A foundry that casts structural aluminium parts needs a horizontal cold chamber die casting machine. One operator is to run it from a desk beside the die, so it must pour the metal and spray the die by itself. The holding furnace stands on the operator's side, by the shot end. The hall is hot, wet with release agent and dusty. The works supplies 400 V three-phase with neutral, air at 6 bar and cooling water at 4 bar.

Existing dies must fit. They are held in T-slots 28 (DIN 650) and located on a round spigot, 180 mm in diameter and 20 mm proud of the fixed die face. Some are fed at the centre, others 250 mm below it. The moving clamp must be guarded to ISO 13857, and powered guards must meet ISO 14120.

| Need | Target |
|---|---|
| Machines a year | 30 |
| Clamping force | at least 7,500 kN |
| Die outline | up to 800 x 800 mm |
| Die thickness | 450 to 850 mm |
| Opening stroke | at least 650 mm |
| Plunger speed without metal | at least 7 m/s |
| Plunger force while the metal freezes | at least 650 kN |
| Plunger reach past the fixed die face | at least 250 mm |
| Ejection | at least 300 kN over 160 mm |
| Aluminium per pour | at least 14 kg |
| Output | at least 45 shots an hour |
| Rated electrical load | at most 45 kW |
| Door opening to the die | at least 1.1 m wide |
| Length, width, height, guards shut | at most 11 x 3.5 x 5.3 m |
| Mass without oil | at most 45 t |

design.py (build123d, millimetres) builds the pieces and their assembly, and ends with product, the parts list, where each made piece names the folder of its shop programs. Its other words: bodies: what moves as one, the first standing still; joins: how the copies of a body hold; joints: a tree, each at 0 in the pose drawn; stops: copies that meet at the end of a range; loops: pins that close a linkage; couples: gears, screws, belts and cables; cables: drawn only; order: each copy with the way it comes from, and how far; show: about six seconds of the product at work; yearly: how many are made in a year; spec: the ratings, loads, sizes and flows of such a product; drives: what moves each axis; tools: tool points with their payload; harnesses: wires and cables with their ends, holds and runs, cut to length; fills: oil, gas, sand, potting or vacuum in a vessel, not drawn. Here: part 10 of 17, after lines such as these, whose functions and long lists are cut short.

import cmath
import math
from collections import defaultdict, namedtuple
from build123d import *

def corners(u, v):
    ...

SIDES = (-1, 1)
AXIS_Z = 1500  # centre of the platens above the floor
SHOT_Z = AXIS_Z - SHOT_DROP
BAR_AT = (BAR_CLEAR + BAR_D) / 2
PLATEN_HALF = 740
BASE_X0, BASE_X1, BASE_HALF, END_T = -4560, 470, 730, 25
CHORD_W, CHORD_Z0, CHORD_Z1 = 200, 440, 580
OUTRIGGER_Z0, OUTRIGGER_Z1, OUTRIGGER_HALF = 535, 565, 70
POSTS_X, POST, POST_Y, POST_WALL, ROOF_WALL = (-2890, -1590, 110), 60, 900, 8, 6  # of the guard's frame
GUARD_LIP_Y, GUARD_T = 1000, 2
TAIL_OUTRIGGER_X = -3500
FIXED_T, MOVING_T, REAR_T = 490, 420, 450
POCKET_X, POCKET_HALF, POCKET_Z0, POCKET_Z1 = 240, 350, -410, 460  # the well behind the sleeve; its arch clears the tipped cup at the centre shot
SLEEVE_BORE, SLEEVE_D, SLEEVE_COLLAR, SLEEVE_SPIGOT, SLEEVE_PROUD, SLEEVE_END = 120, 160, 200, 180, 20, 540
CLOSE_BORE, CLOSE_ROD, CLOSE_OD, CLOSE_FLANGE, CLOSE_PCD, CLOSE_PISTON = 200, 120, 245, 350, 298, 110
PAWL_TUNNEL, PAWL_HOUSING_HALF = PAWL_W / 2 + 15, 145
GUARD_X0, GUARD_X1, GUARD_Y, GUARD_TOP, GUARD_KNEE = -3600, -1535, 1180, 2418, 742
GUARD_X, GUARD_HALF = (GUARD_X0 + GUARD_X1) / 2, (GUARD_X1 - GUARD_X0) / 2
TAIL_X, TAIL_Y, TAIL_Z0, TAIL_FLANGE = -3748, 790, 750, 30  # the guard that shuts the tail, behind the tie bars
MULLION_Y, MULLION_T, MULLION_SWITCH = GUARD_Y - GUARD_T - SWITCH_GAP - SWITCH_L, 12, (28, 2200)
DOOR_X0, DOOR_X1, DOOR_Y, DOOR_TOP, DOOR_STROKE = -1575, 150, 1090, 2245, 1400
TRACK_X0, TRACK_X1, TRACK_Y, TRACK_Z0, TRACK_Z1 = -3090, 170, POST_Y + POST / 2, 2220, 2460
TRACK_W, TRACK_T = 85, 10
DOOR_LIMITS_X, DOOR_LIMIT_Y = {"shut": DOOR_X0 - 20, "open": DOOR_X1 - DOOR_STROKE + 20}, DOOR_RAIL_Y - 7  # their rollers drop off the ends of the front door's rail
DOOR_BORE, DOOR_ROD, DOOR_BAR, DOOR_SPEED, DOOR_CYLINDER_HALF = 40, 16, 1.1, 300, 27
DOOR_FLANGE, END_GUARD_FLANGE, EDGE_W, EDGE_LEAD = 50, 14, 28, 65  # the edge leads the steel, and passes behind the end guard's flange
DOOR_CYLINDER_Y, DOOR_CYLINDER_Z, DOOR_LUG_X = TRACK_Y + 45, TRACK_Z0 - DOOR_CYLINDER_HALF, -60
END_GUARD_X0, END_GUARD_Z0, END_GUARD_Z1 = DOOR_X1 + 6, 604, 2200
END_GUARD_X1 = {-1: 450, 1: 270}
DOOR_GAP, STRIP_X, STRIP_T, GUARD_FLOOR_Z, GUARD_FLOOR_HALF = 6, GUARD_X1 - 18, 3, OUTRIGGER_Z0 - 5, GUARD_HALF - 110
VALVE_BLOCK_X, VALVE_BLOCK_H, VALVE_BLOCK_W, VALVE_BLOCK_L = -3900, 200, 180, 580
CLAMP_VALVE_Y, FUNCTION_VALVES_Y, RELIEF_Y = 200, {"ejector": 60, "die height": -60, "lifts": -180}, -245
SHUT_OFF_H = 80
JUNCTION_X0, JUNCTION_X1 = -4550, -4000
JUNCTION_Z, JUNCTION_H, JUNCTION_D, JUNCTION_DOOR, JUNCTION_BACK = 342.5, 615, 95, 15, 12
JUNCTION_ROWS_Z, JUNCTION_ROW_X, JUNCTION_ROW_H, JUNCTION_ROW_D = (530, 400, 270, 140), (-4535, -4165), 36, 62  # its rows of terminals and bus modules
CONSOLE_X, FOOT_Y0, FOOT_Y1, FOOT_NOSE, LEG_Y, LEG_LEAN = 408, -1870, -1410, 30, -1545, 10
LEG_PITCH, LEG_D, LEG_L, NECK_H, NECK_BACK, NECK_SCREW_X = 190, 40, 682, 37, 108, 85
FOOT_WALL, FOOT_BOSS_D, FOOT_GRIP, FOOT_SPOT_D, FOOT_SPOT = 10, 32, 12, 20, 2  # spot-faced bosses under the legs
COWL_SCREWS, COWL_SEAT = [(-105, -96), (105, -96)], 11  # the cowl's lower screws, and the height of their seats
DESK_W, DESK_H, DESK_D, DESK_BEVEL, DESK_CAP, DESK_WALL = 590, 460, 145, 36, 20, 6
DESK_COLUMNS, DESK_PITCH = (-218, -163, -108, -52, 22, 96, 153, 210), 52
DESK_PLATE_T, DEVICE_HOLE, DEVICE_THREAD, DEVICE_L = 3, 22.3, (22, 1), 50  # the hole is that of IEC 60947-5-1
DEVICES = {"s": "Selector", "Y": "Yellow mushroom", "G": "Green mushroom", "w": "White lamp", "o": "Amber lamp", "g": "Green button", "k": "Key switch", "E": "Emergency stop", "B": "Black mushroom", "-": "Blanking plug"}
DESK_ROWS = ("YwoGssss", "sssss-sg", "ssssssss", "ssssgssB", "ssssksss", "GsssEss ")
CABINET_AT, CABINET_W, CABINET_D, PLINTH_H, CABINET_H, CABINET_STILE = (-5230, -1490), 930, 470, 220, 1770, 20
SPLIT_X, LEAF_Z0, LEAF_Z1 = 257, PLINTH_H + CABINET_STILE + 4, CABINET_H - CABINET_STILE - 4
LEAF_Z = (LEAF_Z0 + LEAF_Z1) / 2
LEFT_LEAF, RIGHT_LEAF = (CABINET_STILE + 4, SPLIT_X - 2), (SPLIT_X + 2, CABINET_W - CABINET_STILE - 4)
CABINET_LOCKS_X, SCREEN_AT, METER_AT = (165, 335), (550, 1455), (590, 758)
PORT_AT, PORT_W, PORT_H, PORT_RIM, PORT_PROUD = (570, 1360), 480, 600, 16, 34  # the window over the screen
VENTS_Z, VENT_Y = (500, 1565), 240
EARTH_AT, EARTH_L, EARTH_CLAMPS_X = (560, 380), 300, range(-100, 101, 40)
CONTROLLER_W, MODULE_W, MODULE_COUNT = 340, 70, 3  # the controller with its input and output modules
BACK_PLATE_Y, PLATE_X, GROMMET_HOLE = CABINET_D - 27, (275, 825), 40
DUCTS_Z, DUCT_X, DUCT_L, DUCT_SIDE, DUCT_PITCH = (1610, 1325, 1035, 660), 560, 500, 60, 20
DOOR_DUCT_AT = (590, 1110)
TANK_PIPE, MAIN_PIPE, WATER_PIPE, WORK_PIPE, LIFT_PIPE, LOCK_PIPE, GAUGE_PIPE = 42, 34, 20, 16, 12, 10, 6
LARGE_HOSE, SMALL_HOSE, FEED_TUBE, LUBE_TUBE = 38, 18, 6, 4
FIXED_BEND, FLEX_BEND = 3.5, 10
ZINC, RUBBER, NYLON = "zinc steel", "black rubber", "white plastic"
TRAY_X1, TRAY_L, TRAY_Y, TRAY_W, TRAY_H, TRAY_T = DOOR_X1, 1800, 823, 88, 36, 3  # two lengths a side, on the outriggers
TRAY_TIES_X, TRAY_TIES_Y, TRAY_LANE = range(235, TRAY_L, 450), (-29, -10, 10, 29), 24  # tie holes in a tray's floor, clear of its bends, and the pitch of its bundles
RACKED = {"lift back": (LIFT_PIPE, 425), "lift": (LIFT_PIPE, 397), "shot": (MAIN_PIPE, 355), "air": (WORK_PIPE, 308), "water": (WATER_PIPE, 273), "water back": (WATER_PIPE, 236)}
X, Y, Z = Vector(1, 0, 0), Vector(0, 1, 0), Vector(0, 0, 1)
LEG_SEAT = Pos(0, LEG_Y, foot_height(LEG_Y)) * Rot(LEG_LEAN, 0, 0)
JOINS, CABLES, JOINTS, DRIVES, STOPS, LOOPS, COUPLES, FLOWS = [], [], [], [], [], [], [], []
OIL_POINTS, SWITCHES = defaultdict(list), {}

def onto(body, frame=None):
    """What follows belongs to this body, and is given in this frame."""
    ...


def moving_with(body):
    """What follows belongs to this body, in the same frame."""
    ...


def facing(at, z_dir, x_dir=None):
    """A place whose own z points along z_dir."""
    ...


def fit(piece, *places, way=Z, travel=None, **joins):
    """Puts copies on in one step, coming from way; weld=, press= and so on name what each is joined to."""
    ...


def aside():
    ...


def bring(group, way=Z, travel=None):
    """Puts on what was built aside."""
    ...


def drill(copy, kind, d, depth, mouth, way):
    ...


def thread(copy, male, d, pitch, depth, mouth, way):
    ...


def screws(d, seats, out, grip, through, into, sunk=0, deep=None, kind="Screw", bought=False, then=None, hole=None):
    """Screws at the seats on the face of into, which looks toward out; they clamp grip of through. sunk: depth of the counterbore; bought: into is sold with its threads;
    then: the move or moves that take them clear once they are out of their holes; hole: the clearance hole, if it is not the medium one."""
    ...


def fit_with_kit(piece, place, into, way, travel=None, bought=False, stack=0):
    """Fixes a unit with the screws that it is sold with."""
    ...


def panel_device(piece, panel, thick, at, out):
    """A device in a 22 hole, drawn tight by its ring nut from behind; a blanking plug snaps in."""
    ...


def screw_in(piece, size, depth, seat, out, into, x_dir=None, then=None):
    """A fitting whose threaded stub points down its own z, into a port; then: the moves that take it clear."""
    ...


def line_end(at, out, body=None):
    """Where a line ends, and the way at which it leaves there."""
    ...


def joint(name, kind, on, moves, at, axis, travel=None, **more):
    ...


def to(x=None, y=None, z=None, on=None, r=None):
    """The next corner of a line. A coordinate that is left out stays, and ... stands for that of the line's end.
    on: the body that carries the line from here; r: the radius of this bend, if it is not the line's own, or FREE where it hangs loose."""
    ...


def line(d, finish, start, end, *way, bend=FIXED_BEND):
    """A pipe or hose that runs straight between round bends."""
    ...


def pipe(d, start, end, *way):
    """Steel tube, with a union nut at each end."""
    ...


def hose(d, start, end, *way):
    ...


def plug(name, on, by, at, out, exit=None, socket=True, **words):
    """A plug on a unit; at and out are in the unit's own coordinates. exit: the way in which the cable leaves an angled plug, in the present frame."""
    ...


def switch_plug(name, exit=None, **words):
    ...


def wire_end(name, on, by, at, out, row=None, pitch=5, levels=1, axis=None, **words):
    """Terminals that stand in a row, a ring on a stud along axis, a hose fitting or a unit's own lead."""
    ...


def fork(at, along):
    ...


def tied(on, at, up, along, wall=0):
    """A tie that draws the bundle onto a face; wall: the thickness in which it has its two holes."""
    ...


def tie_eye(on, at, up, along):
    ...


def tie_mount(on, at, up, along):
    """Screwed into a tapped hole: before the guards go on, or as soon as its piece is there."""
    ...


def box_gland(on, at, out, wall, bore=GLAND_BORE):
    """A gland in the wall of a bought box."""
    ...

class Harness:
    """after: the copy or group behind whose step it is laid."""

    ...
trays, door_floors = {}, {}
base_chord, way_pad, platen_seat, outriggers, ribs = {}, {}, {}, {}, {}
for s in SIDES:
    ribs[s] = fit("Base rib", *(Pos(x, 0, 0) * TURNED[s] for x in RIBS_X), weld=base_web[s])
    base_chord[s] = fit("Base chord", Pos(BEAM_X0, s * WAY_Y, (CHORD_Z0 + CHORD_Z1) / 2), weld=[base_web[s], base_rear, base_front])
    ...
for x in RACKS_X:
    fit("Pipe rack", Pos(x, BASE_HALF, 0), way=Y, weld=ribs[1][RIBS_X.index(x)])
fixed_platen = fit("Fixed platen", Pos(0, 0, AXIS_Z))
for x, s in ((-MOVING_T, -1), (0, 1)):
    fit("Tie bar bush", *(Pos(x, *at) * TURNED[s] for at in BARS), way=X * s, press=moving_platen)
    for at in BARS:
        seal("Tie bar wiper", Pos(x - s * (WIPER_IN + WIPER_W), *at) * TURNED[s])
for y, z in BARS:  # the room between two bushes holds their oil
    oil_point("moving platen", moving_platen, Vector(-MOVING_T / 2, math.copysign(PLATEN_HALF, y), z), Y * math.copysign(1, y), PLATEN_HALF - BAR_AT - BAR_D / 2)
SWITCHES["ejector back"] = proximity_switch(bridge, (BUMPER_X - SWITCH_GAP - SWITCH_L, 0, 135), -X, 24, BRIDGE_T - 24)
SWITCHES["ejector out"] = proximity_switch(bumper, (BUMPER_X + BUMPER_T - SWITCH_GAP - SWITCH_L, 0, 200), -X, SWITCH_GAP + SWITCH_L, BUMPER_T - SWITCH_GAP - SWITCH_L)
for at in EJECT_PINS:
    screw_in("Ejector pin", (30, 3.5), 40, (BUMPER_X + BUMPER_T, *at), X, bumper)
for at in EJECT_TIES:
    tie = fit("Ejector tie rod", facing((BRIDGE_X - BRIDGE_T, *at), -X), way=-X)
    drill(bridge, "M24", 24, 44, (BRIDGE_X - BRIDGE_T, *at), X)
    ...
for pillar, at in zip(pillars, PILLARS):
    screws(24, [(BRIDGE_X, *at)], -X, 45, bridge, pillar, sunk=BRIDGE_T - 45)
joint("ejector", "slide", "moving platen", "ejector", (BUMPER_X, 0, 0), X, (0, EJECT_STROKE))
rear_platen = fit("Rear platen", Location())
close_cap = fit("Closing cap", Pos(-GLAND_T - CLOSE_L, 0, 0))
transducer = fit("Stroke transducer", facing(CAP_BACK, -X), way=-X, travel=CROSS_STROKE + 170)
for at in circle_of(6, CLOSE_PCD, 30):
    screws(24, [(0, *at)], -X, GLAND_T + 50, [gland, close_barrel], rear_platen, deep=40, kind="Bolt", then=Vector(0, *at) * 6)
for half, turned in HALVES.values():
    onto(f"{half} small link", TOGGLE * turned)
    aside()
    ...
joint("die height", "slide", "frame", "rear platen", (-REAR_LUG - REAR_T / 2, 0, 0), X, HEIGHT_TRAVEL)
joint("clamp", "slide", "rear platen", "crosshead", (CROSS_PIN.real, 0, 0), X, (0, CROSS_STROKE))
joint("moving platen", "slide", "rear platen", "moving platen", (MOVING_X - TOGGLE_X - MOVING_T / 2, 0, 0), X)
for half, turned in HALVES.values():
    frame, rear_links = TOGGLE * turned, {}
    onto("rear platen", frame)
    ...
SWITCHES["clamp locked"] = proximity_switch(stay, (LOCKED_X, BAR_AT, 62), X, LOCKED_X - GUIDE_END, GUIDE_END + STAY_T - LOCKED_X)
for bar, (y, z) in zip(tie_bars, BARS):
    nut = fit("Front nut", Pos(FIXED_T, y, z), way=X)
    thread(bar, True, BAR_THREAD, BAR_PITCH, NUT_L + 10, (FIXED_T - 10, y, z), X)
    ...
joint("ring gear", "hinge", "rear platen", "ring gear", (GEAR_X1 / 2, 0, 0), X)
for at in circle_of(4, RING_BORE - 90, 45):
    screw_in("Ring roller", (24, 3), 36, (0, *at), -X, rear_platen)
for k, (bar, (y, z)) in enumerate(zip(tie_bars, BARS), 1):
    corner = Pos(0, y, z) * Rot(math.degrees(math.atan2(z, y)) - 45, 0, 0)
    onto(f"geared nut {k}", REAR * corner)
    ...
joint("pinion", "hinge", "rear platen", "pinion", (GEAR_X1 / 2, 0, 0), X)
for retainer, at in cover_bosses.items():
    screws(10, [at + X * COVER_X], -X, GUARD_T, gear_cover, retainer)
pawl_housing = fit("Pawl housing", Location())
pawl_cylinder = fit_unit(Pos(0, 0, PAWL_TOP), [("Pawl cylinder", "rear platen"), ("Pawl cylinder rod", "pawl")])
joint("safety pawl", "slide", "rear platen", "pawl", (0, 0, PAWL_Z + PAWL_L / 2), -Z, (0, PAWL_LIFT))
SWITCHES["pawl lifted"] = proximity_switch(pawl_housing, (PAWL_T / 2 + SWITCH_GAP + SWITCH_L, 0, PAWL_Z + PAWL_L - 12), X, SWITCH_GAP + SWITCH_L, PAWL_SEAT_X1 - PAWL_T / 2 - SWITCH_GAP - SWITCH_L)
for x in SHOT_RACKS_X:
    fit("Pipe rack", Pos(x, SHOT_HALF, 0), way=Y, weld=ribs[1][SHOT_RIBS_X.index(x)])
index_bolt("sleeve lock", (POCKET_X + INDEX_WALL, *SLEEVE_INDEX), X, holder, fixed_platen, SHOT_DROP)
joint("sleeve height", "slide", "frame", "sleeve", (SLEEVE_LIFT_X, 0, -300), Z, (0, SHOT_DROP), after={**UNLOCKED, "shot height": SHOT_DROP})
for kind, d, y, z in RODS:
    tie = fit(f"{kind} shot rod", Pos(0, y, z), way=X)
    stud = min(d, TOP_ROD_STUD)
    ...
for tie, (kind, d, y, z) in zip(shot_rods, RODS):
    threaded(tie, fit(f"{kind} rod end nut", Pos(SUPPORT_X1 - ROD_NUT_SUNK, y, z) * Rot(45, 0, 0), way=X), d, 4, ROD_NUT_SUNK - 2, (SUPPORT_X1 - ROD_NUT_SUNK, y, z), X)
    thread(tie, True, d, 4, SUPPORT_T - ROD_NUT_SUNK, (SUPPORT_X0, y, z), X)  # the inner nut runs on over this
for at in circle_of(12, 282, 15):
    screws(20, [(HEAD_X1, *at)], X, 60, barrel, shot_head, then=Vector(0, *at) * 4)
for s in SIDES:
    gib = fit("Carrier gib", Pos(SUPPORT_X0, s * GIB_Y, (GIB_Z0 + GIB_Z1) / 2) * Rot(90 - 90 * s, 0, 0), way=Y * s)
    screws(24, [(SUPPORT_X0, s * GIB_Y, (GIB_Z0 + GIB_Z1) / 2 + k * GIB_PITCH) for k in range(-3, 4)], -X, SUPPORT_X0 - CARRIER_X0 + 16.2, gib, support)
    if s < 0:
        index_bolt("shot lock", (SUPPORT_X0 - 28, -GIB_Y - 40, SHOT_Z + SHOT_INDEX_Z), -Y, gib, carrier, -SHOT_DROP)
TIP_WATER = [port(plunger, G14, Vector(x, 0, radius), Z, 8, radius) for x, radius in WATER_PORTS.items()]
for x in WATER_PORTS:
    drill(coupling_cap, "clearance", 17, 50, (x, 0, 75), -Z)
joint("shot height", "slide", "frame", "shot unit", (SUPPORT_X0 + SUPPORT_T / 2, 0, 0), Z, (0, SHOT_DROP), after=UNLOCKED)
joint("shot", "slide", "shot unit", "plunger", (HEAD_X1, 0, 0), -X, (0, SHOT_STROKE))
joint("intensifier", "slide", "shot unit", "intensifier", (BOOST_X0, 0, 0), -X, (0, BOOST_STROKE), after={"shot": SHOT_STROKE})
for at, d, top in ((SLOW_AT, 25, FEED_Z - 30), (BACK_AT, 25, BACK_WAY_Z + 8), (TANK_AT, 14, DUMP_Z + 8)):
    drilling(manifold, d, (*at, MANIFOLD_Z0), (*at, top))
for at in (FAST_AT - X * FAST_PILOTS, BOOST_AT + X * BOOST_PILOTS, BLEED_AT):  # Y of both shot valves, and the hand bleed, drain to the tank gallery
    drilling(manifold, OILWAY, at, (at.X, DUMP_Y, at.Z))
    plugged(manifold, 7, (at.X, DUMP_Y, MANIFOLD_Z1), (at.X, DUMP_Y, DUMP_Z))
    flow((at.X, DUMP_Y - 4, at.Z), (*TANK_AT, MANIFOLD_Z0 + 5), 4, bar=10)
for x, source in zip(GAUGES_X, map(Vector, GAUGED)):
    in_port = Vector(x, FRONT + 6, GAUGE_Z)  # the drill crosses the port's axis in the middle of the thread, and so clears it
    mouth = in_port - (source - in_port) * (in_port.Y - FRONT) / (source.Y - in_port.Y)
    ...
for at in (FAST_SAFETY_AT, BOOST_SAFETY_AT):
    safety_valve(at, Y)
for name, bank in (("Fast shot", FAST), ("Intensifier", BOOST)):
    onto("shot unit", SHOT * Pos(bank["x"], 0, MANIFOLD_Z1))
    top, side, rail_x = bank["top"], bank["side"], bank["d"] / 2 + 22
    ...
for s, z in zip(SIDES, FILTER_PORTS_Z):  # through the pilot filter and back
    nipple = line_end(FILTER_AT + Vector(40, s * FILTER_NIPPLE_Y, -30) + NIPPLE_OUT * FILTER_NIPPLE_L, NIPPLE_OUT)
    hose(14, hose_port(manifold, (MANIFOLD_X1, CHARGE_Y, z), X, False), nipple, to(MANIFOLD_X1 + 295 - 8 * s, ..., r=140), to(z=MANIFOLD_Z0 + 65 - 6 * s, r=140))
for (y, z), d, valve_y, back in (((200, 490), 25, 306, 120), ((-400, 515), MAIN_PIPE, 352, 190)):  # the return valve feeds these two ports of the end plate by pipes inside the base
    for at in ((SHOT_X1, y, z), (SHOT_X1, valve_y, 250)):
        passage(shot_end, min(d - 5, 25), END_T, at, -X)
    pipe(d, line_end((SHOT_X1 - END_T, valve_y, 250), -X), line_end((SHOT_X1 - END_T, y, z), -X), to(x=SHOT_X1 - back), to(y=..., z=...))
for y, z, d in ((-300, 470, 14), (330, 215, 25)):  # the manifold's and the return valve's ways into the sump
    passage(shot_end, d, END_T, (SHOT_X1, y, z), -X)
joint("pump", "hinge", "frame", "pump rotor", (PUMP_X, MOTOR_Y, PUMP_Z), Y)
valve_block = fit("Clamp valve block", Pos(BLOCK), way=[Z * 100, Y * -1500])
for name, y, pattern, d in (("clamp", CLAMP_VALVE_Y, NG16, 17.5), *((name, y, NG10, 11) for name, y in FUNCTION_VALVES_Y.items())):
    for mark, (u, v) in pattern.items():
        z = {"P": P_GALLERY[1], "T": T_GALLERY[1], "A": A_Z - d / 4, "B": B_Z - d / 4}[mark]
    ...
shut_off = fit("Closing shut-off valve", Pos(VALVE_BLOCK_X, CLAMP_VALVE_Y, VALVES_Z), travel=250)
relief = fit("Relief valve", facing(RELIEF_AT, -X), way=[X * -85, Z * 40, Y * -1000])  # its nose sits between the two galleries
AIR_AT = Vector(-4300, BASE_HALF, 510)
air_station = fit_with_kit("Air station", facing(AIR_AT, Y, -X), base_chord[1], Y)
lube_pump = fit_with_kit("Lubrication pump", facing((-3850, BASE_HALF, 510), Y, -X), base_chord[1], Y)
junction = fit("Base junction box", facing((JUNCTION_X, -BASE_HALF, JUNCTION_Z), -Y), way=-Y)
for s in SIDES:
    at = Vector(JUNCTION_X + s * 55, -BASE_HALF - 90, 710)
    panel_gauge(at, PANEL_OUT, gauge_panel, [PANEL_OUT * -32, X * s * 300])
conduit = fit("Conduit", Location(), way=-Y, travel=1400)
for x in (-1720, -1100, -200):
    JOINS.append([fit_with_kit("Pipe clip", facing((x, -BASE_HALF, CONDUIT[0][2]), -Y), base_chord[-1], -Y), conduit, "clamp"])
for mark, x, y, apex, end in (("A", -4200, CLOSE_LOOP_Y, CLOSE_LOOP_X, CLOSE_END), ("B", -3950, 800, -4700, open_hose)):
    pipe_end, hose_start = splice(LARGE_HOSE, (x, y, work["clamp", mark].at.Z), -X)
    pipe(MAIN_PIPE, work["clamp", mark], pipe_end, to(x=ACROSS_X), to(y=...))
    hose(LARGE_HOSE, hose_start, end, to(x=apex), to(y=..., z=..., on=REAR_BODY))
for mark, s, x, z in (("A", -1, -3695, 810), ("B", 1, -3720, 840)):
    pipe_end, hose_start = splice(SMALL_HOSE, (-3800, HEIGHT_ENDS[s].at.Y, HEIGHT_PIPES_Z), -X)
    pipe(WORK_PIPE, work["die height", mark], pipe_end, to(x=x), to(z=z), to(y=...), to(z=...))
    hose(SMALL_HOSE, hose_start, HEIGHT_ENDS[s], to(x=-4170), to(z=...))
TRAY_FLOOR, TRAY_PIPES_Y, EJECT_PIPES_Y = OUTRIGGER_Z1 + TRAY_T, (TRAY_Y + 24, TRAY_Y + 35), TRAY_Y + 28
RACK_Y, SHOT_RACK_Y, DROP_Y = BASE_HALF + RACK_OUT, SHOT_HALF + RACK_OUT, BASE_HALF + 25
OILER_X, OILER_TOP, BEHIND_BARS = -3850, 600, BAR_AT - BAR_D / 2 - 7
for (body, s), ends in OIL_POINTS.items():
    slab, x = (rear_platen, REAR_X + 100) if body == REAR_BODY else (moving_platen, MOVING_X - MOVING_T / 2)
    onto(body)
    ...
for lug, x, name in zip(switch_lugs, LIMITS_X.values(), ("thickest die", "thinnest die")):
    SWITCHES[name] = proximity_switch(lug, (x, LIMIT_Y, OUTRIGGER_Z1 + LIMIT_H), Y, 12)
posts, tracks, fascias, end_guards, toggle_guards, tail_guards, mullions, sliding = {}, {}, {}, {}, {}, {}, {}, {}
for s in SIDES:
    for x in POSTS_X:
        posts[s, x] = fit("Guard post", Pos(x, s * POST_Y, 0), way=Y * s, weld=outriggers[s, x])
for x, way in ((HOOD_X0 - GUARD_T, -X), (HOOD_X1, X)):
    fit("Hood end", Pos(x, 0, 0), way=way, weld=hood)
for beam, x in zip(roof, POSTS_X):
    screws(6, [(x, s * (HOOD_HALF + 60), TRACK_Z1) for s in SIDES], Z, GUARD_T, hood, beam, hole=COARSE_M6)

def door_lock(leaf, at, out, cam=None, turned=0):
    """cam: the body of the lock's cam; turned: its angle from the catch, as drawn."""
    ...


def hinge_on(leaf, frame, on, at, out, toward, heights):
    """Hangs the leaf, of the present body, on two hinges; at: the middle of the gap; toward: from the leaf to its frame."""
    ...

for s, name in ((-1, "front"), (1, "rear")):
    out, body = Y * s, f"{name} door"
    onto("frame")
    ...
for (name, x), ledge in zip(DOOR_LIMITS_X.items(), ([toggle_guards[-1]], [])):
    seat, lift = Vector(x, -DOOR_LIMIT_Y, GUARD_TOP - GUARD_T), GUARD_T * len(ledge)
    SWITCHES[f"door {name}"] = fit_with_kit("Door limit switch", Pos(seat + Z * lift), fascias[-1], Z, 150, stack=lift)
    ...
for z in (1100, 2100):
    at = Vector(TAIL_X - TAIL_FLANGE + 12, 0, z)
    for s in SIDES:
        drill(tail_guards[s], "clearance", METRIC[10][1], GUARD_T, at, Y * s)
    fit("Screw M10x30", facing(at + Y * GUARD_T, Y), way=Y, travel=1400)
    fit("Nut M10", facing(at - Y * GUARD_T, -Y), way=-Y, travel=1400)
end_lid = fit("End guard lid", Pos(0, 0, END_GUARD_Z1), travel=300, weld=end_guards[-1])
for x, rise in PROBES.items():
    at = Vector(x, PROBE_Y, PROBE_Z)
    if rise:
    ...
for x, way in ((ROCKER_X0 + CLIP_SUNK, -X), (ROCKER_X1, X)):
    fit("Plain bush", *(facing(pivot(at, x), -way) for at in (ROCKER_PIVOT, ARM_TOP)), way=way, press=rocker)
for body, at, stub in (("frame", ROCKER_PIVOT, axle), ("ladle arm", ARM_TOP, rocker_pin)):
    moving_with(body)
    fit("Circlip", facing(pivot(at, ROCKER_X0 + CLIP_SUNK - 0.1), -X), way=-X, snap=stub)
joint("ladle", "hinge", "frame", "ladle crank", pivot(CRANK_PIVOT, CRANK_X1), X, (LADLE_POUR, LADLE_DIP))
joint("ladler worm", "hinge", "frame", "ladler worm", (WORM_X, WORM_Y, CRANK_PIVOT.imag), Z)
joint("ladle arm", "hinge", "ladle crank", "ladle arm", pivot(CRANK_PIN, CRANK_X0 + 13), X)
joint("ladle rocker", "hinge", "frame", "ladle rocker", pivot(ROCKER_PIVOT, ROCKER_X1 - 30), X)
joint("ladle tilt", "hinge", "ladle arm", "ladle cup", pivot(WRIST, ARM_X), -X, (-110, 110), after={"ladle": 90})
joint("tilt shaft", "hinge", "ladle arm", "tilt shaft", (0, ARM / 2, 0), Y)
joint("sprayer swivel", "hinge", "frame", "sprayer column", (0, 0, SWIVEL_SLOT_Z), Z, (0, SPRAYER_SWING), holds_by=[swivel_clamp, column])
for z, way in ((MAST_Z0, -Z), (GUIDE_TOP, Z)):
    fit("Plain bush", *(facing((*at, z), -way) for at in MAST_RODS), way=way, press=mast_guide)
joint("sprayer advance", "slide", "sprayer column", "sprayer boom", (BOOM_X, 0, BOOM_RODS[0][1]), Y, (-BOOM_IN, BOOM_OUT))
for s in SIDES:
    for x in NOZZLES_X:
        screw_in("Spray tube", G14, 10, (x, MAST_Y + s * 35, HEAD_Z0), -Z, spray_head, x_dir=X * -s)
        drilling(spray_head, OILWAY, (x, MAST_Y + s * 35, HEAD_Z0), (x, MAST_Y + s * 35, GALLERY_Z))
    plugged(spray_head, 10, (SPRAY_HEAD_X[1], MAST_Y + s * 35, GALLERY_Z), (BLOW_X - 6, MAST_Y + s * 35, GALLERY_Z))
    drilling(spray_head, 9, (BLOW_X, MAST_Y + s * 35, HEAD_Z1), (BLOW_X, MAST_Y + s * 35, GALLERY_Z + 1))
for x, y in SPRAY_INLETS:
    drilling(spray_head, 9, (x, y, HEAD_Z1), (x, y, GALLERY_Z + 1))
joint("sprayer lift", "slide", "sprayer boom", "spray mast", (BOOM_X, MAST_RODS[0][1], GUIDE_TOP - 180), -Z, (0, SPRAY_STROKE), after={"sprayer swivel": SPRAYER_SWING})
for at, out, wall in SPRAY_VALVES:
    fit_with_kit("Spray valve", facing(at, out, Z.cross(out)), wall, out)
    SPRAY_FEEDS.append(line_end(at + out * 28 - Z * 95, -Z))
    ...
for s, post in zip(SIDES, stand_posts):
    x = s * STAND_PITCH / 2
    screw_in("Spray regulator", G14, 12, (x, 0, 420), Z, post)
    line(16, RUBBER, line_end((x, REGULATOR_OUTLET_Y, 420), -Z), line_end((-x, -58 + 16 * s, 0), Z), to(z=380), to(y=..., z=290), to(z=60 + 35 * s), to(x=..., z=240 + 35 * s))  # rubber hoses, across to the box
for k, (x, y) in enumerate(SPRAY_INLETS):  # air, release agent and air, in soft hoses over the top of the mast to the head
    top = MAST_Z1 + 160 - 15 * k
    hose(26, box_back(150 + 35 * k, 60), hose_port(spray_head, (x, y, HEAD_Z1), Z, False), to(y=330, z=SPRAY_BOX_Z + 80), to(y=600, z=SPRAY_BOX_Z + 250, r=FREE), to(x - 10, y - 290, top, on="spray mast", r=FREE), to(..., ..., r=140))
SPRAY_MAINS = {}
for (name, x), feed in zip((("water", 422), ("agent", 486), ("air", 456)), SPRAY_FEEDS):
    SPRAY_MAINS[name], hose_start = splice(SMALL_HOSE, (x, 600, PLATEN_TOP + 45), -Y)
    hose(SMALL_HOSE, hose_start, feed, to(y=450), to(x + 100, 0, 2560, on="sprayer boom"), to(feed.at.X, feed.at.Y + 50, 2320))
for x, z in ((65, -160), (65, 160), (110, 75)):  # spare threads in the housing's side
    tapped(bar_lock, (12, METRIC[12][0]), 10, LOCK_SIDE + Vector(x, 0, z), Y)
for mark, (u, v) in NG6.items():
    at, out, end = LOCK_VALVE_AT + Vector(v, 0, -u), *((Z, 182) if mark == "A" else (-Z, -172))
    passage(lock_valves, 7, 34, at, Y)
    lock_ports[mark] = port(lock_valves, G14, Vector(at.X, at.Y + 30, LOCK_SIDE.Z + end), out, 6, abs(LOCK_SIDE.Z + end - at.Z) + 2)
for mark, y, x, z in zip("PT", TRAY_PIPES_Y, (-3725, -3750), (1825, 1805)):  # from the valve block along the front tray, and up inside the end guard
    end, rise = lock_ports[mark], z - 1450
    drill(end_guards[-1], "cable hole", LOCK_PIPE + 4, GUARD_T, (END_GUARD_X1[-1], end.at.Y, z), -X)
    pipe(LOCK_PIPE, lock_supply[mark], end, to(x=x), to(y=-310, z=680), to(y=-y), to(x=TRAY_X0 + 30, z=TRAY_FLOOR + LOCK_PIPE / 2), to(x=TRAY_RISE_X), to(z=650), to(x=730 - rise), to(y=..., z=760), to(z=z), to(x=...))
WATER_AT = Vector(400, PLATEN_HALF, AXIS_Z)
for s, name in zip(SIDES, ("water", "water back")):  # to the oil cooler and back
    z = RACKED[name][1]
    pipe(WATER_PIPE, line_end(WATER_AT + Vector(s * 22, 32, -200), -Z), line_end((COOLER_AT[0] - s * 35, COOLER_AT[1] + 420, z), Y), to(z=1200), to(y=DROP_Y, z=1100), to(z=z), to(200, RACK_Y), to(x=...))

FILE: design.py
pipe(WORK_PIPE, line_end(AIR_AT + Vector(5, 32, -28), -Z), SPRAY_MAINS["air"], to(z=RACKED["air"][1]), to(AIR_AT.X + 200, RACK_Y), to(x=...), to(y=DROP_Y - 6, z=390), to(z=...))
pipe(WORK_PIPE, line_end((SPRAY_MAINS["agent"].at.X, DROP_Y - 6, 0), Z), SPRAY_MAINS["agent"], to(z=...))  # from the works' main in the floor
for k, end in enumerate(TIP_WATER):  # to the plunger and back, in a loop that follows its stroke
    tap = line_end(WATER_AT + Vector(22 - 44 * k, 105, -150), Y)
    hose(12, tap, end, to(y=tap.at.Y + 125), to(z=520 + 20 * k, r=200), to(end.at.X - 290, 600, r=200), to(end.at.X - 50, 270, SHOT_Z + 180, on="plunger"), to(..., ...))
DIE_BOX_AT = Vector(END_GUARD_X1[-1], -820, 2065)
from_die_space = lambda at: [X * -60, Y * (-805 - at.Y) + Z * (1600 - at.Z), X * -700, Z * 1500]  # between the fixed platen and the post
die_box = fit("Die terminal box", facing(DIE_BOX_AT, X), way=[X * 14, Y * -800])
screws(6, [DIE_BOX_AT + Y * 42 * s for s in SIDES], -X, GUARD_T, end_guards[-1], die_box, bought=True, then=from_die_space(DIE_BOX_AT))
LAMP_AT = Vector(END_GUARD_X1[-1] - 38, -795, END_GUARD_Z1 + GUARD_T)
lamp = fit("Work lamp", Pos(LAMP_AT))
screws(4, [LAMP_AT + X * 25 * s for s in SIDES], -Z, GUARD_T, end_lid, lamp, bought=True, deep=5, then=[Z * -15, *from_die_space(LAMP_AT)])
splash_guard = fit("Splash guard", Pos(FIXED_T + 3, -POCKET_HALF - 40, 0), way=[X * 150, Y * -1000])
screws(6, [(FIXED_T, -POCKET_HALF - 95, z) for z in (1260, 1460)], X, 3, splash_guard, fixed_platen, then=[X * 150, Y * -1000])
fit_with_kit("Tip oiler", facing((FIXED_T, -650, 1385), X), fixed_platen, X, 400)
line(14, RUBBER, line_end((FIXED_T + 20, -690, 1385), -Y), line_end((BASE_X1 + 20, -665, 430), Z), to(y=-750), to(FIXED_T + 30, -725, 800, r=500), to(..., ..., 520, r=200))  # its oil, in a sleeved pipe

line(LUBE_TUBE, NYLON, line_end((FIXED_T + 20, -630, 1350), -Z), line_end((SLEEVE_END + 15, -SLEEVE_BORE / 2, SHOT_Z), -Y, "sleeve"), to(z=1120), to(FIXED_T + 4, -330, 1140), to(y=-170, z=..., on="sleeve"), to(..., -90), bend=FLEX_BEND)  # on to the tip

# Console
LEG = Pos(CONSOLE_X, 0, 0) * LEG_SEAT
DESK = LEG * Pos(0, NECK_BACK, LEG_L + NECK_H) * Rot(45, 0, 0) * Pos(0, (DESK_H - DESK_BEVEL) / 2, DESK_D - DESK_BEVEL / 2)
onto("frame")
aside()
console_foot = fit("Console foot", Pos(CONSOLE_X, 0, 0))
onto("frame", LEG)
legs = fit("Console leg", *(Pos(s * LEG_PITCH / 2, 0, 0) for s in SIDES))
duct = fit("Console duct", Location())
neck = fit("Console neck", Location())
for s, leg in zip(SIDES, legs):
    drill(console_foot, "spot face", FOOT_SPOT_D, 2 * FOOT_SPOT, (s * LEG_PITCH / 2, 0, -FOOT_GRIP - 2 * FOOT_SPOT), Z)
    screws(10, [(s * LEG_PITCH / 2, 0, 0)], -Z, FOOT_GRIP, console_foot, leg)
    screws(10, [(s * LEG_PITCH / 2, 0, LEG_L)], Z, 15, neck, leg, sunk=NECK_H - 15)
cowl = fit("Console cowl", Location(), way=-Y)
for s, leg in zip(SIDES, legs):
    screws(8, [(s * LEG_PITCH / 2, -LEG_D / 2, 185)], -Y, 10, cowl, leg)
screws(8, [(*at, 0) for at in COWL_SCREWS], Z, COWL_SEAT, cowl, console_foot, deep=9, then=Y * -300)
desk = fit("Console shell", LEG.inverse() * DESK)
screws(8, [(s * NECK_SCREW_X, NECK_BACK, LEG_L + NECK_H) for s in SIDES], -Z, NECK_H - 16, neck, desk, sunk=16, deep=14, then=Y * 400)
onto("frame", DESK)
desk_rail = fit("Console rail", Pos(0, -DESK_H / 2 - 22, -22))
for s in SIDES:
    cheek = fit("Console cheek", Pos(s * (DESK_W + DESK_CAP) / 2, 0, 0), way=X * s)
    screws(6, [(s * DESK_W / 2, k * 170, -DESK_D / 2) for k in SIDES], X * s, DESK_CAP - 6, cheek, desk, sunk=6, deep=26)
    screws(6, [(s * DESK_W / 2, -DESK_H / 2 - 22, -22)], X * s, DESK_CAP - 6, cheek, desk_rail, sunk=6, deep=26)
aside()
desk_plate, ON_DESK = fit("Console plate", Location()), defaultdict(list)
for k, row in enumerate(DESK_ROWS):
    for x, mark in zip(DESK_COLUMNS, row.rstrip()):
        at = Vector(x, (2.5 - k) * DESK_PITCH - 5, DESK_PLATE_T)
        ON_DESK[k].append((mark, panel_device(DEVICES[mark], desk_plate, DESK_PLATE_T, at, Z), at))
bring("console plate")
screws(6, [(*at, 0) for at in corners(DESK_W / 2 - 18, 183)], Z, DESK_PLATE_T, desk_plate, desk)
onto("frame")
bring("console", -Y)

# Control cabinet
CABINET = Pos(*CABINET_AT, 0) * Rot(0, 0, 90)
onto("frame", CABINET)
aside()
plinth = fit("Cabinet plinth", Location())
cabinet_floor = fit("Cabinet floor", Pos(CABINET_W / 2, 0, PLINTH_H), weld=plinth)
cabinet = fit("Cabinet shell", Location(), weld=cabinet_floor)
bearers = fit("Plate bearer", *(Pos(0, 0, z) for z in (330, 1660)), way=-Y, weld=cabinet)
fit("Door sill", Pos(0, 20, PLINTH_H + GUARD_T), way=[Z * 40, Y * -800], weld=cabinet_floor)
cabinet_mullion = fit("Cabinet mullion", Pos(SPLIT_X, 0, 0), travel=1600, weld=cabinet_floor)
cabinet_roof = fit("Cabinet roof", Pos(CABINET_W / 2, 0, CABINET_H) * Rot(0, 180, 0), weld=[cabinet, cabinet_mullion])
for u, v in corners(CABINET_W / 2 - 50, CABINET_D / 2 - 50):
    at = Vector(CABINET_W / 2 + u, CABINET_D / 2 + v, CABINET_H)
    thread(fit("Eye bolt", Pos(at)), True, 10, 1.5, 17, at, -Z)
    drill(cabinet_roof, "clearance", 11, GUARD_T, at, -Z)
    fit("Nut M10", facing(at - Z * GUARD_T, -Z), way=[Z * -60, Y * -800])
TOWER_AT = Vector(720, 110, CABINET_H)
tower = fit("Light tower", Pos(TOWER_AT))
screws(4, [TOWER_AT + X * 27 * s for s in SIDES], -Z, GUARD_T, cabinet_roof, tower, bought=True, then=[Z * -40, Y * -800])
fans, instruments = [], []
for z in VENTS_Z:
    fan = fit("Filter fan", facing((0, VENT_Y, z), -X), way=-X)
    fans.append(fan)
    screws(4, [(0, VENT_Y + s * 68.5, z + s * 68.5) for s in SIDES], X, GUARD_T, cabinet, fan, bought=True, then=[X * 60, Y * -800])
aside()
mounting_plate = fit("Mounting plate", Pos(0, BACK_PLATE_Y, 0))
PLATE_FACE = BACK_PLATE_Y - 3
ROWS = {1480: [("Pump contactor", 55, 114)] * 3 + [("Overload relay", 55, 90)] + [("Branch breaker", 54, 85)] * 2 + [("Power supply", 85, 125)],  # star-delta starter, branches, 24 V
        1180: [("Controller", CONTROLLER_W, 100), ("Safety relay", 45, 100)],
        520: [("Terminal row", 430, 52)]}
WIRED = defaultdict(list)  # each device's copy and middle, and how far its terminals are above and below
for z, row in ROWS.items():
    din_rail = fit_with_kit("Mounting rail", facing((560, PLATE_FACE, z), -Y), mounting_plate, -Y)
    x = 340
    for piece, width, height in row:  # their sprung latches snap over the rail
        WIRED[piece].append((fit(piece, facing((x + width / 2, PLATE_FACE, z), -Y), way=-Y, snap=din_rail), x + width / 2, z, height / 2))
        x += width
ducts = dict(zip(DUCTS_Z, fit("Wiring duct", *(facing((DUCT_X, PLATE_FACE, z), -Y) for z in DUCTS_Z), way=-Y, glue=mounting_plate)))
for piece, x, z, half in (("Main breaker", 360, 850, 65), ("Ladler inverter", 500, 850, 75), ("Ladler inverter", 620, 850, 75)):
    WIRED[piece].append((fit_with_kit(piece, facing((x, PLATE_FACE, z), -Y), mounting_plate, -Y), x, z, half))
earth_bar = fit_with_kit("Earth bar", facing((EARTH_AT[0], PLATE_FACE, EARTH_AT[1]), -Y), mounting_plate, -Y)
bring("mounting plate", [Y * -20, X * 80, Y * -800])
for bearer, z in zip(bearers, (330, 1660)):
    screws(8, [(x, BACK_PLATE_Y, z) for x in (PLATE_X[0] + 25, PLATE_X[1] - 25)], -Y, 3, mounting_plate, bearer, deep=17)
isolator = fit("Isolator handle", facing((0, VENT_Y, 1000), -X, -Y), way=-X)
drill(cabinet, "clearance", 58.4, GUARD_T, (0, VENT_Y, 1000), X)
screws(6, [(0, VENT_Y, 1000 + s * 55) for s in SIDES], X, GUARD_T, cabinet, isolator, bought=True, then=[X * 60, Y * -800])
CABINET_DEVICES = {"Emergency stop": [Vector(590, 0, 965)], "Selector": [Vector(765, 0, 965), Vector(420, 0, 1240), Vector(520, 0, 1240)], "Digital indicator": [Vector(x, 0, 1250) for x in (620, 710)]}
ON_DOOR, cabinet_doors = [], {}
for k, (side, span) in zip(SIDES, (("left", LEFT_LEAF), ("right", RIGHT_LEAF))):
    body = f"cabinet {side} door"
    onto(body, CABINET)
    aside()
    cabinet_doors[k] = leaf = fit(f"Cabinet {side} door", facing((sum(span) / 2, 0, LEAF_Z), Y, -X))
    lock_at = Vector(CABINET_LOCKS_X[k > 0], 0, LEAF_Z)
    lock = door_lock(leaf, lock_at, -Y, f"{body} lock", -90 * k)
    if k > 0:
        for piece, (x, z), reach in (("Touch screen", SCREEN_AT, 123), ("Panel meter", METER_AT, 57.5)):
            unit = fit(piece, facing((x, 0, z), -Y), way=-Y)
            instruments.append(unit)
            screws(4, [(x + s * reach, 0, z) for s in SIDES], Y, GUARD_T, leaf, unit, bought=True, deep=5)
        for piece, at in [(piece, at) for piece, seats in CABINET_DEVICES.items() for at in seats]:
            ON_DOOR.append((panel_device(piece, leaf, GUARD_T, at, -Y), at))
        door_duct = fit("Wiring duct", facing((DOOR_DUCT_AT[0], GUARD_T, DOOR_DUCT_AT[1]), Y), way=Y, glue=leaf)
        rim = fit("Window rim", facing((PORT_AT[0], -PORT_PROUD, PORT_AT[1]), Y), way=-Y, weld=leaf)
        moving_with("cabinet window")
        WINDOW_PLACE = facing((PORT_AT[0], -PORT_PROUD, PORT_AT[1]), -Y)
        window = fit("Window door", WINDOW_PLACE, way=-Y)
        hinge_on(window, rim, body, Vector(PORT_AT[0] + PORT_W / 2 - PORT_RIM - 2, -PORT_PROUD, PORT_AT[1]), -Y, X, (-190, 190))
    bring(body, [Z * 3, Y * -800])
    hinge_on(leaf, cabinet, "frame", Vector(span[k > 0] + 2 * k, 0, LEAF_Z), -Y, X * k, (-560, 560))
    joint(f"{body} lock", "hinge", body, f"{body} lock", lock_at, Y * k, (0, 90), holds_by=lock)
moving_with("cabinet window")
fit("Window pane", WINDOW_PLACE, way=-Y, glue=window)
screw_in("Window knob", (6, 1), 3, (PORT_AT[0] - PORT_W / 2 + PORT_RIM + 12, -PORT_PROUD, PORT_AT[1]), -Y, window)
onto("frame")
bring("control cabinet", -X)
JOINTS.sort(key=lambda entry: entry["name"] == "cabinet window")  # after the door that carries it

# Cables: kind, diameter and bend radius in diameters. Those on the machine have oil-proof PUR jackets
SENSOR, VALVE_CABLE, MULTICORE = ("4x0.34 PUR chain cable", 5.2, 3), ("3x0.75 PUR chain cable", 5.7, 3), ("8x0.25 PUR chain cable", 6.3, 3)
ANALOGUE, SCREENED, PATCH = ("4x0.34 screened PUR chain cable", 5.7, 5), ("8x0.25 screened PUR chain cable", 6.8, 5), ("Cat6", 6, 4)
CONDUIT_23, PHASES = "grey conduit 23", ("L1", "L2", "L3")
LINE_AMPS, MOTOR_AMPS, COIL_AMPS, INPUT_AMPS = 75, 39, 1.3, 0.01  # the supply; each of the pump motor's six leads; a 30 W solenoid; a switch's signal
CLAMP_IO, DESK_IO, SHOT_IO, FEED_ROW = JUNCTION_ROWS_Z
JUNCTION_Y = -BASE_HALF - JUNCTION_BACK - 40
junction_gland = lambda y, z: box_gland(junction, (JUNCTION_X1, y, z), X, 3)


def in_junction(name, row, side, x, pitch=5.2, levels=2):
    """Terminals on the upper or lower side of a row in the junction box."""
    return wire_end(name, junction, "ferrule", (x, JUNCTION_Y, row + side * JUNCTION_ROW_H / 2), Z * side, X, pitch, levels, fitted_in_place=True)


def sensor_cores(net):
    return {1: "24V inputs", 3: "0V", 4: net}


def coil_cores(a, b=None):
    return {**({2: b} if b else {}), 3: "0V", 4: a}


def patch(name, after, kind, a, b, cores, *way, amps=0.1, **words):
    """One cable between two units."""
    harness = Harness(name, after)
    harness.run(a, *way, b, **words)
    harness.cable(kind, a, b, cores, amps)


FLEX_Z = GUARD_FLOOR_Z - 16  # conduits under the floors of the front guards
under_guard = lambda x, y: tied(toggle_guards[-1], (x, y, GUARD_FLOOR_Z), -Z, X, GUARD_T)
under_door = lambda x, y: tied(door_floors[-1], (x, y, OUTRIGGER_Z1 - TRAY_T), -Z, X, TRAY_T)
on_outrigger = lambda s, y: tied(outriggers[s, TAIL_OUTRIGGER_X], (TAIL_OUTRIGGER_X - 30, y, OUTRIGGER_Z1), Z, X, OUTRIGGER_Z1 - OUTRIGGER_Z0)
TRAY_TIES = [(k, TRAY_X1 - (2 - k) * TRAY_L + x) for k in range(2) for x in TRAY_TIES_X]
tray_ties = lambda s, lane=0: [tied(trays[s, k], (x, s * (TRAY_Y + lane * TRAY_LANE), TRAY_FLOOR), Z, X) for k, x in TRAY_TIES]


# Clamp: one trunk crosses the tail to the far tray, another runs in the front tray; the air tubes lie with them
onto("frame")
clamp = Harness("Clamp", conduit)
AIR_TUBE, TRUNK_X, TRUNK_Z = ("PU hose 6x4", 6, 3), VALVE_BLOCK_X - VALVE_BLOCK_W / 2 - 23, 715
valve_bank, far_bank, platen_bank = (in_junction(name, CLAMP_IO, 1, JUNCTION_ROW_X[1] - x) for name, x in (("valves", 110), ("far side", 210), ("platens", 310)))
front_bank, box_bank = (in_junction(name, CLAMP_IO, -1, JUNCTION_ROW_X[1] - x) for name, x in (("front", 60), ("boxes", 160)))
tail_gland, front_gland = box_gland(junction, (-4150, -BASE_HALF, 620), Y, JUNCTION_BACK), box_gland(junction, (JUNCTION_X1, -765, 612), X, 3, 22)
clamp.comb([tail_gland, to(y=JUNCTION_Y - 5)], (valve_bank, far_bank, platen_bank), (0, JUNCTION_Y, 610), -X, 55, cover="ties")
clamp.comb([front_gland, to(x=JUNCTION_X1 - 135), to(y=JUNCTION_Y, z=CLAMP_IO - 58)], (front_bank, box_bank), (0, JUNCTION_Y, CLAMP_IO - 58), -X, 40, cover="ties")
on_block = lambda y: tie_mount(valve_block, (VALVE_BLOCK_X - VALVE_BLOCK_W / 2, y, TRUNK_Z), -X, Y)
on_trunk = lambda y: fork((TRUNK_X, y, TRUNK_Z), Y)
to_front_door, to_valves = on_trunk(-400), [on_trunk(y - 110) for y in (*reversed(FUNCTION_VALVES_Y.values()), CLAMP_VALVE_Y - 20)]
to_shut_off, from_air = fork((VALVE_BLOCK_X - 85, VALVE_BLOCK_L / 2 + 25, TRUNK_Z), (1, 0.4, 0)), fork((-3868, 748, 638), (1, 1, -0.2))
clamp.run(tail_gland, tie_mount(base_chord[-1], (-4130, -600, CHORD_Z1), Z, (0.2, 1, 0)), to(-4110, -540), to(TRUNK_X - 40, -460, TRUNK_Z), to_front_door, to_valves[0], on_block(-230), to_valves[1], to_valves[2], to_valves[3], on_block(210), to(y=300), to_shut_off,
          tie_mount(valve_block, (VALVE_BLOCK_X - 10, VALVE_BLOCK_L / 2, TRUNK_Z), Y, X), to(-3840), to(-3900, 660, 690), from_air, cover="ties")
for (name, y), branch, copy in zip((*reversed(FUNCTION_VALVES_Y.items()), ("clamp", CLAMP_VALVE_Y - 20)), to_valves, (*(f"Function valve-{k}" for k in (3, 2, 1)), "Clamp valve-1")):
    end = plug(f"{name} valve", copy, "M12 4", (0, 0, 175 if name == "clamp" else 105), Z, exit=(-1, -1, 0))
    clamp.run(branch, to(y=y - 60), to(z=end.start.Z), end)
    clamp.cable(VALVE_CABLE, valve_bank, end, coil_cores(f"{name} a", f"{name} b"), COIL_AMPS)
end = plug("relief valve", relief, "M12 4", (-40, -14, 100), -Y)
clamp.run(to_valves[0], to(y=-350), to(x=...), to(y=...), end)
clamp.cable(VALVE_CABLE, valve_bank, end, coil_cores("pump pressure"), COIL_AMPS)
end = plug("shut-off valve", shut_off, "M12 4", (-70, 46, SHUT_OFF_H / 2), Y, exit=-X)
clamp.run(to_shut_off, to(TRUNK_X - 30, 290), to(y=..., z=...), end)
clamp.cable(SENSOR, valve_bank, end, {**sensor_cores("closing shut off"), 2: ("24V closing", COIL_AMPS), 3: ("0V", COIL_AMPS)})
air_mount = tie_mount(base_chord[1], (-4040, 705, CHORD_Z1), Z, X)
air_fork = clamp.run(from_air, to(-3915, 705, 605), air_mount, fork((-4230, 712, 606), X), cover="ties")
end = plug("oil level", lube_pump, "M12 4", (110, 50, 95), X)
clamp.run(air_fork, to(-4290, 760, 640), to(-4220, 825, 625), to(-4100, ..., ...), end)
clamp.cable(SENSOR, valve_bank, end, sensor_cores("oiler level"))
end = plug("air valves", air_station, "M12 8", (-5, 28, 32), Y)
clamp.run(air_fork, to(..., ..., 625), end)
clamp.cable(MULTICORE, valve_bank, end, dict(enumerate(("air on", "front door open", "front door shut", "rear door open", "rear door shut", "lift pawl", ("0V", 0.4), "air pressure"), 1)))
air_fork = clamp.run(air_fork, fork((-4300, 730, 635), X))
AIR_PORTS = {}
for k, name in enumerate(("front door", "rear door", "pawl")):
    for j, mark in enumerate("AB"):
        AIR_PORTS[name, j] = wire_end(f"{name} air {mark}", air_station, "fitting", AIR_AT + Vector(-50 - 30 * k, 18 + 20 * j, 55), Z)
        clamp.run(air_fork, to(..., ..., 635), AIR_PORTS[name, j])
# The closing cylinder's transducer moves with the die height: its cable hangs in a loop from the tail guard
on_tail = lambda y, z: tied(tail_guards[-1], (TAIL_X, y, z), -X, Z, GUARD_T)
end = plug("clamp stroke", transducer, "M12 4", (0, 0, 100), Z, exit=-Y, socket=False)
clamp.run(to_front_door, to(y=-330), to(-3900, -320, 800), to(TAIL_X - 4, -250), on_tail(-250, 900), on_tail(-250, 1400), on_tail(-250, 1850), to(z=1930), to(y=-340), on_tail(-340, 1850),
          to(z=1450), to(-3950, -265, 1270), to(..., ..., 1390), tie_mount(close_cap, (-4145, -CLOSE_FLANGE / 2, AXIS_Z), -Y, Z), to(z=1620), to(-4260, -200), to(..., -120, ...), end)
clamp.cable(ANALOGUE, platen_bank, end, {**sensor_cores("clamp stroke"), 2: "clamp stroke return"})

EDGE_SOCKETS_X = -102, -42  # on the back of the edge's switch, between and beside its screws
GUARD_CHAIN = {-1: ((1, 3), (3, 4)), 1: ((4, 5), (5, 6))}  # each channel runs through interlock and edge of both doors, and then the relays of the hinged doors

for s, name in ((-1, "front"), (1, "rear")):
    bank, (door, lug, sensing, switch, cylinder, interlock) = front_bank if s < 0 else far_bank, sliding[s]
    ties, lane = tray_ties(s), s * TRAY_Y
    in_lane = lambda x: fork((x, lane, TRAY_FLOOR + 12), X)
    to_post, to_mullion, to_limits = in_lane(-3010), in_lane(-2680), (in_lane(-3350), in_lane(-2380))
    if s < 0:
        joined = clamp.run(front_gland, fork((-3840, -815, 600), X), cover="ties")
        clamp.run(to_front_door, to(y=-480), to(-3950, -640, 740), to(-3920, -810, 630), joined)
        way = [joined, on_outrigger(s, lane), ties[0], to_post, to_mullion, ties[2], *ties[5:]]  # no ties beside the platens
    else:
        way = [from_air, tie_eye(lube_pump, (-3790, lane - 8, OILER_TOP), Z, X), on_outrigger(s, lane), to_limits[0], ties[0], to_post, ties[1], to_mullion, to_limits[1], *ties[2:5]]
        way += [to_platen := in_lane(-1230), *ties[5:]]
        for branch, net in zip(to_limits, ("thickest die", "thinnest die")):
            end = switch_plug(net, X)
            clamp.run(branch, to(x=branch.start.X + 40), to(z=640), to(y=..., z=...), end)
            clamp.cable(SENSOR, bank, end, sensor_cores(net))
    on_post = lambda x, z: tied(posts[s, x], (x + POST / 2, s * POST_Y, z), X, Z, POST_WALL)
    # Up the post at the fixed platen to the door's interlock
    head = POSTS_X[2]
    top = clamp.run(*way, to(x=30), to(z=730), to(head + 40, s * (POST_Y - 55), 760), on_post(head, 880), *([on_post(head, 1180), to_guard_box := fork((head + 36, s * POST_Y, 1250), Z)] if s < 0 else [on_post(head, 1180)]), on_post(head, 1600), cover="ties")
    end = plug(f"{name} interlock", interlock, "M12 8", (0, 21, 95 * -s), Z * -s)
    clamp.run(top, to(z=1640), to(head + 30, ..., 1690), end)
    (a, b), (c, d) = GUARD_CHAIN[s]
    clamp.cable(MULTICORE, bank, end, dict(enumerate((f"guards A{a}", f"guards A{b}", f"guards B{a}", f"guards B{b}", (f"{name} door lock", 0.4), f"{name} door locked", ("0V", 0.4), "24V inputs"), 1)))
    if s < 0:
        front_top = top
    # Under the sliding door and up the mullion to the switches of the hinged doors
    on_mullion = lambda z: tied(mullions[s], (GUARD_X, s * MULLION_Y, z), Y * -s, Z, MULLION_T)
    top = clamp.run(to_mullion, to(x=GUARD_X - 50), to(GUARD_X, z=725), to(y=s * 895), to(z=GUARD_FLOOR_Z + 8), tied(toggle_guards[s], (GUARD_X, s * 955, GUARD_FLOOR_Z + GUARD_T), Z, Y, GUARD_T),
                    to(y=s * 985), to(z=590), to(y=..., z=720), *(on_mullion(z) for z in (820, 1220, 1620, 2010)))
    for which in ("tail", "middle"):
        net = f"{name} {which} guard door"
        end = switch_plug(net, -Z)
        clamp.run(top, end)
        clamp.cable(SENSOR, bank, end, {**sensor_cores(f"{net} A"), 2: f"{net} B"})
    # Up the tail post, and along the door's cylinder into a loop that follows the door
    tail = POSTS_X[0]
    post_top = clamp.run(to_post, to(x=tail - 60), to(tail - 20, s * (TRAY_Y - 10), 680), tied(posts[s, tail], (tail, s * (POST_Y - POST / 2), 780), Y * -s, Z, POST_WALL), to(z=830), to(tail + 50, s * (POST_Y - 45), 930), *(on_post(tail, z) for z in (1100, 1550, 2000)), cover="ties")
    UNDER_CYLINDER = DOOR_CYLINDER_Z - DOOR_CYLINDER_HALF
    on_cylinder = lambda x: tied(cylinder, (x, s * DOOR_CYLINDER_Y, UNDER_CYLINDER + 4), -Z, X)
    top = clamp.run(post_top, fork((tail + 42, s * POST_Y, 2050), Z))
    clamp.run(top, to(z=2085), to(tail + 70, s * DOOR_CYLINDER_Y, UNDER_CYLINDER - 5), *(on_cylinder(x) for x in (-2740, -2270)), last := on_cylinder(-1800))
    for j, x in enumerate((TRACK_X0 + 20, TRACK_X0 + DOOR_STROKE + 86)):
        end = wire_end(f"{name} cylinder {'AB'[j]}", cylinder, "fitting", (x, s * (DOOR_CYLINDER_Y - 12 * j), UNDER_CYLINDER), -Z, after=None)
        clamp.run(*((last, to(x - 70, ..., UNDER_CYLINDER - 50)) if j else (top, to(z=2085), to(tail + 30, s * (DOOR_CYLINDER_Y - 20), 2100), to(x + 60, ...))), to(..., z=UNDER_CYLINDER - 60), end)
        clamp.cable(AIR_TUBE, AIR_PORTS[f"{name} door", j], end)
    moving_with(f"{name} door")
    LOOP_Y = s * (DOOR_Y - 72)
    on_lug = clamp.run(last, to(-1650, s * 1005, 2130), to(-1100, LOOP_Y, 1830), to(x=-400), to(-70, z=2020), tied(lug, (DOOR_LUG_X, LOOP_Y, DOOR_CYLINDER_Z - 5), -X, Z, 10), cover="conduit 10")
    end = plug(f"{name} edge", switch, "M12 4", (EDGE_SOCKETS_X[0], 0, 0), -Z, exit=Z)
    clamp.run(on_lug, to(z=2218), to(y=s * (DOOR_Y - 25)), to(z=2100), to(..., ..., 1900), end)
    clamp.cable(SENSOR, bank, end, dict(enumerate((f"guards A{c}", f"guards A{d}", f"guards B{c}", f"guards B{d}"), 1)))
    pressed = Harness(f"{name.title()} sensing edge", switch)
    first, second = wire_end("edge", sensing, "lead", (DOOR_X1, s * (DOOR_Y - DOOR_FLANGE + 3 + EDGE_W / 2), 1700), -X), plug("switch", switch, "M12 4", (EDGE_SOCKETS_X[1], 0, 0), -Z, exit=-Z)
    pressed.run(first, to(x=...), second)
    pressed.cable(SENSOR, first, second, {1: f"{name} edge 1", 4: f"{name} edge 2"})
    drill(door, "cable hole", 18, GUARD_T + 2, first.start + X, -X)
    for x in EDGE_SOCKETS_X:
        drill(door, "cable hole", 22, GUARD_T, (57 + x, s * DOOR_Y, 1775), Y * -s)
    moving_with("frame")
    on_track = lambda x, z, side, along=X: tied(tracks[s], (x, s * (TRACK_Y + TRACK_T * (side > 0)), z), Y * s * side, along, TRACK_T)
    if s < 0:  # round the end of the track, and inside it to the limit switches
        way = [top, to(z=2110), to(tail - 20, s * (POST_Y - 45), 2160), to(TRACK_X0 - 10, s * (TRACK_Y - 15), 2383), to(TRACK_X0 - 45, s * (TRACK_Y + 8)), to(TRACK_X0 - 5, s * (TRACK_Y + 22)), *(on_track(x, 2383, 1) for x in (-2990, -2500, -2000))]
        for net, x in DOOR_LIMITS_X.items():
            end = plug(f"door {net}", SWITCHES[f"door {net}"], "M12 4", (-98, 0, 0), -Z, exit=Y, after=None)
            way = [clamp.run(*way, on_track(x - 240, 2383, 1))]
            clamp.run(*way, to(x=...), end)
            clamp.cable(SENSOR, bank, end, {1: "24V inputs", 4: f"front door is {net}"})
            for sheet in (fascias[s], *[toggle_guards[s]] * (net == "shut")):
                drill(sheet, "cable hole", 18, 8, (x - 98, -DOOR_LIMIT_Y, GUARD_TOP + 1), -Z)
    else:  # along the track into two loops that follow the die height: one for the pawl, one for the switch on the stay
        track_fork = clamp.run(top, to(z=2150), to(tail + 100, TRACK_Y - 12, 2330), on_track(-2700, 2330, -1), on_track(-2450, 2330, -1), cover="ties")
        to_pawl = clamp.run(track_fork, to(x=-2330), on_track(-2330, 2255, -1, Z))
        to_stay = clamp.run(track_fork, to(x=-2200), on_track(-2200, 2255, -1, Z))

# Rear platen
side = tie_mount(rear_platen, (-2790, PLATEN_HALF, 2190), Y, Z)
pawl_side = clamp.run(to_pawl, to(z=1950), to(-2560, 840, 1820), to(..., ..., 1950), side, cover="spiral")
pawl_side = clamp.run(pawl_side, to(z=2290), to(y=600), tie_mount(rear_platen, (-2790, 330, 2250), Z, Y), to(y=240), to(-2680, 135, 2330), to(x=-2530, y=...), tie_mount(pawl_housing, (-2530, PAWL_HOUSING_HALF, 2400), Y, Z), cover="spiral")
for j, z in enumerate((15, 60)):
    end = wire_end(f"pawl cylinder {'AB'[j]}", pawl_cylinder[0], "fitting", (-2533, 35, 2541 + z), Y)
    clamp.run(pawl_side, to(z=...), end)
    clamp.cable(AIR_TUBE, AIR_PORTS["pawl", j], end)
end = switch_plug("pawl lifted", Y)
clamp.run(pawl_side, to(z=2450), to(x=..., y=100, z=...), end)
clamp.cable(SENSOR, platen_bank, end, sensor_cores("pawl lifted"))
end = switch_plug("clamp locked", Y)
clamp.run(to_stay, to(z=2050), to(-2170, 860, 1780), to(-2110, 740), to(-2070, 660, 1850), tie_mount("Guide bar stay-2", (-2070, BAR_AT + 70, 1700), Y, Z), to(z=1600), to(..., 625, ...), end)
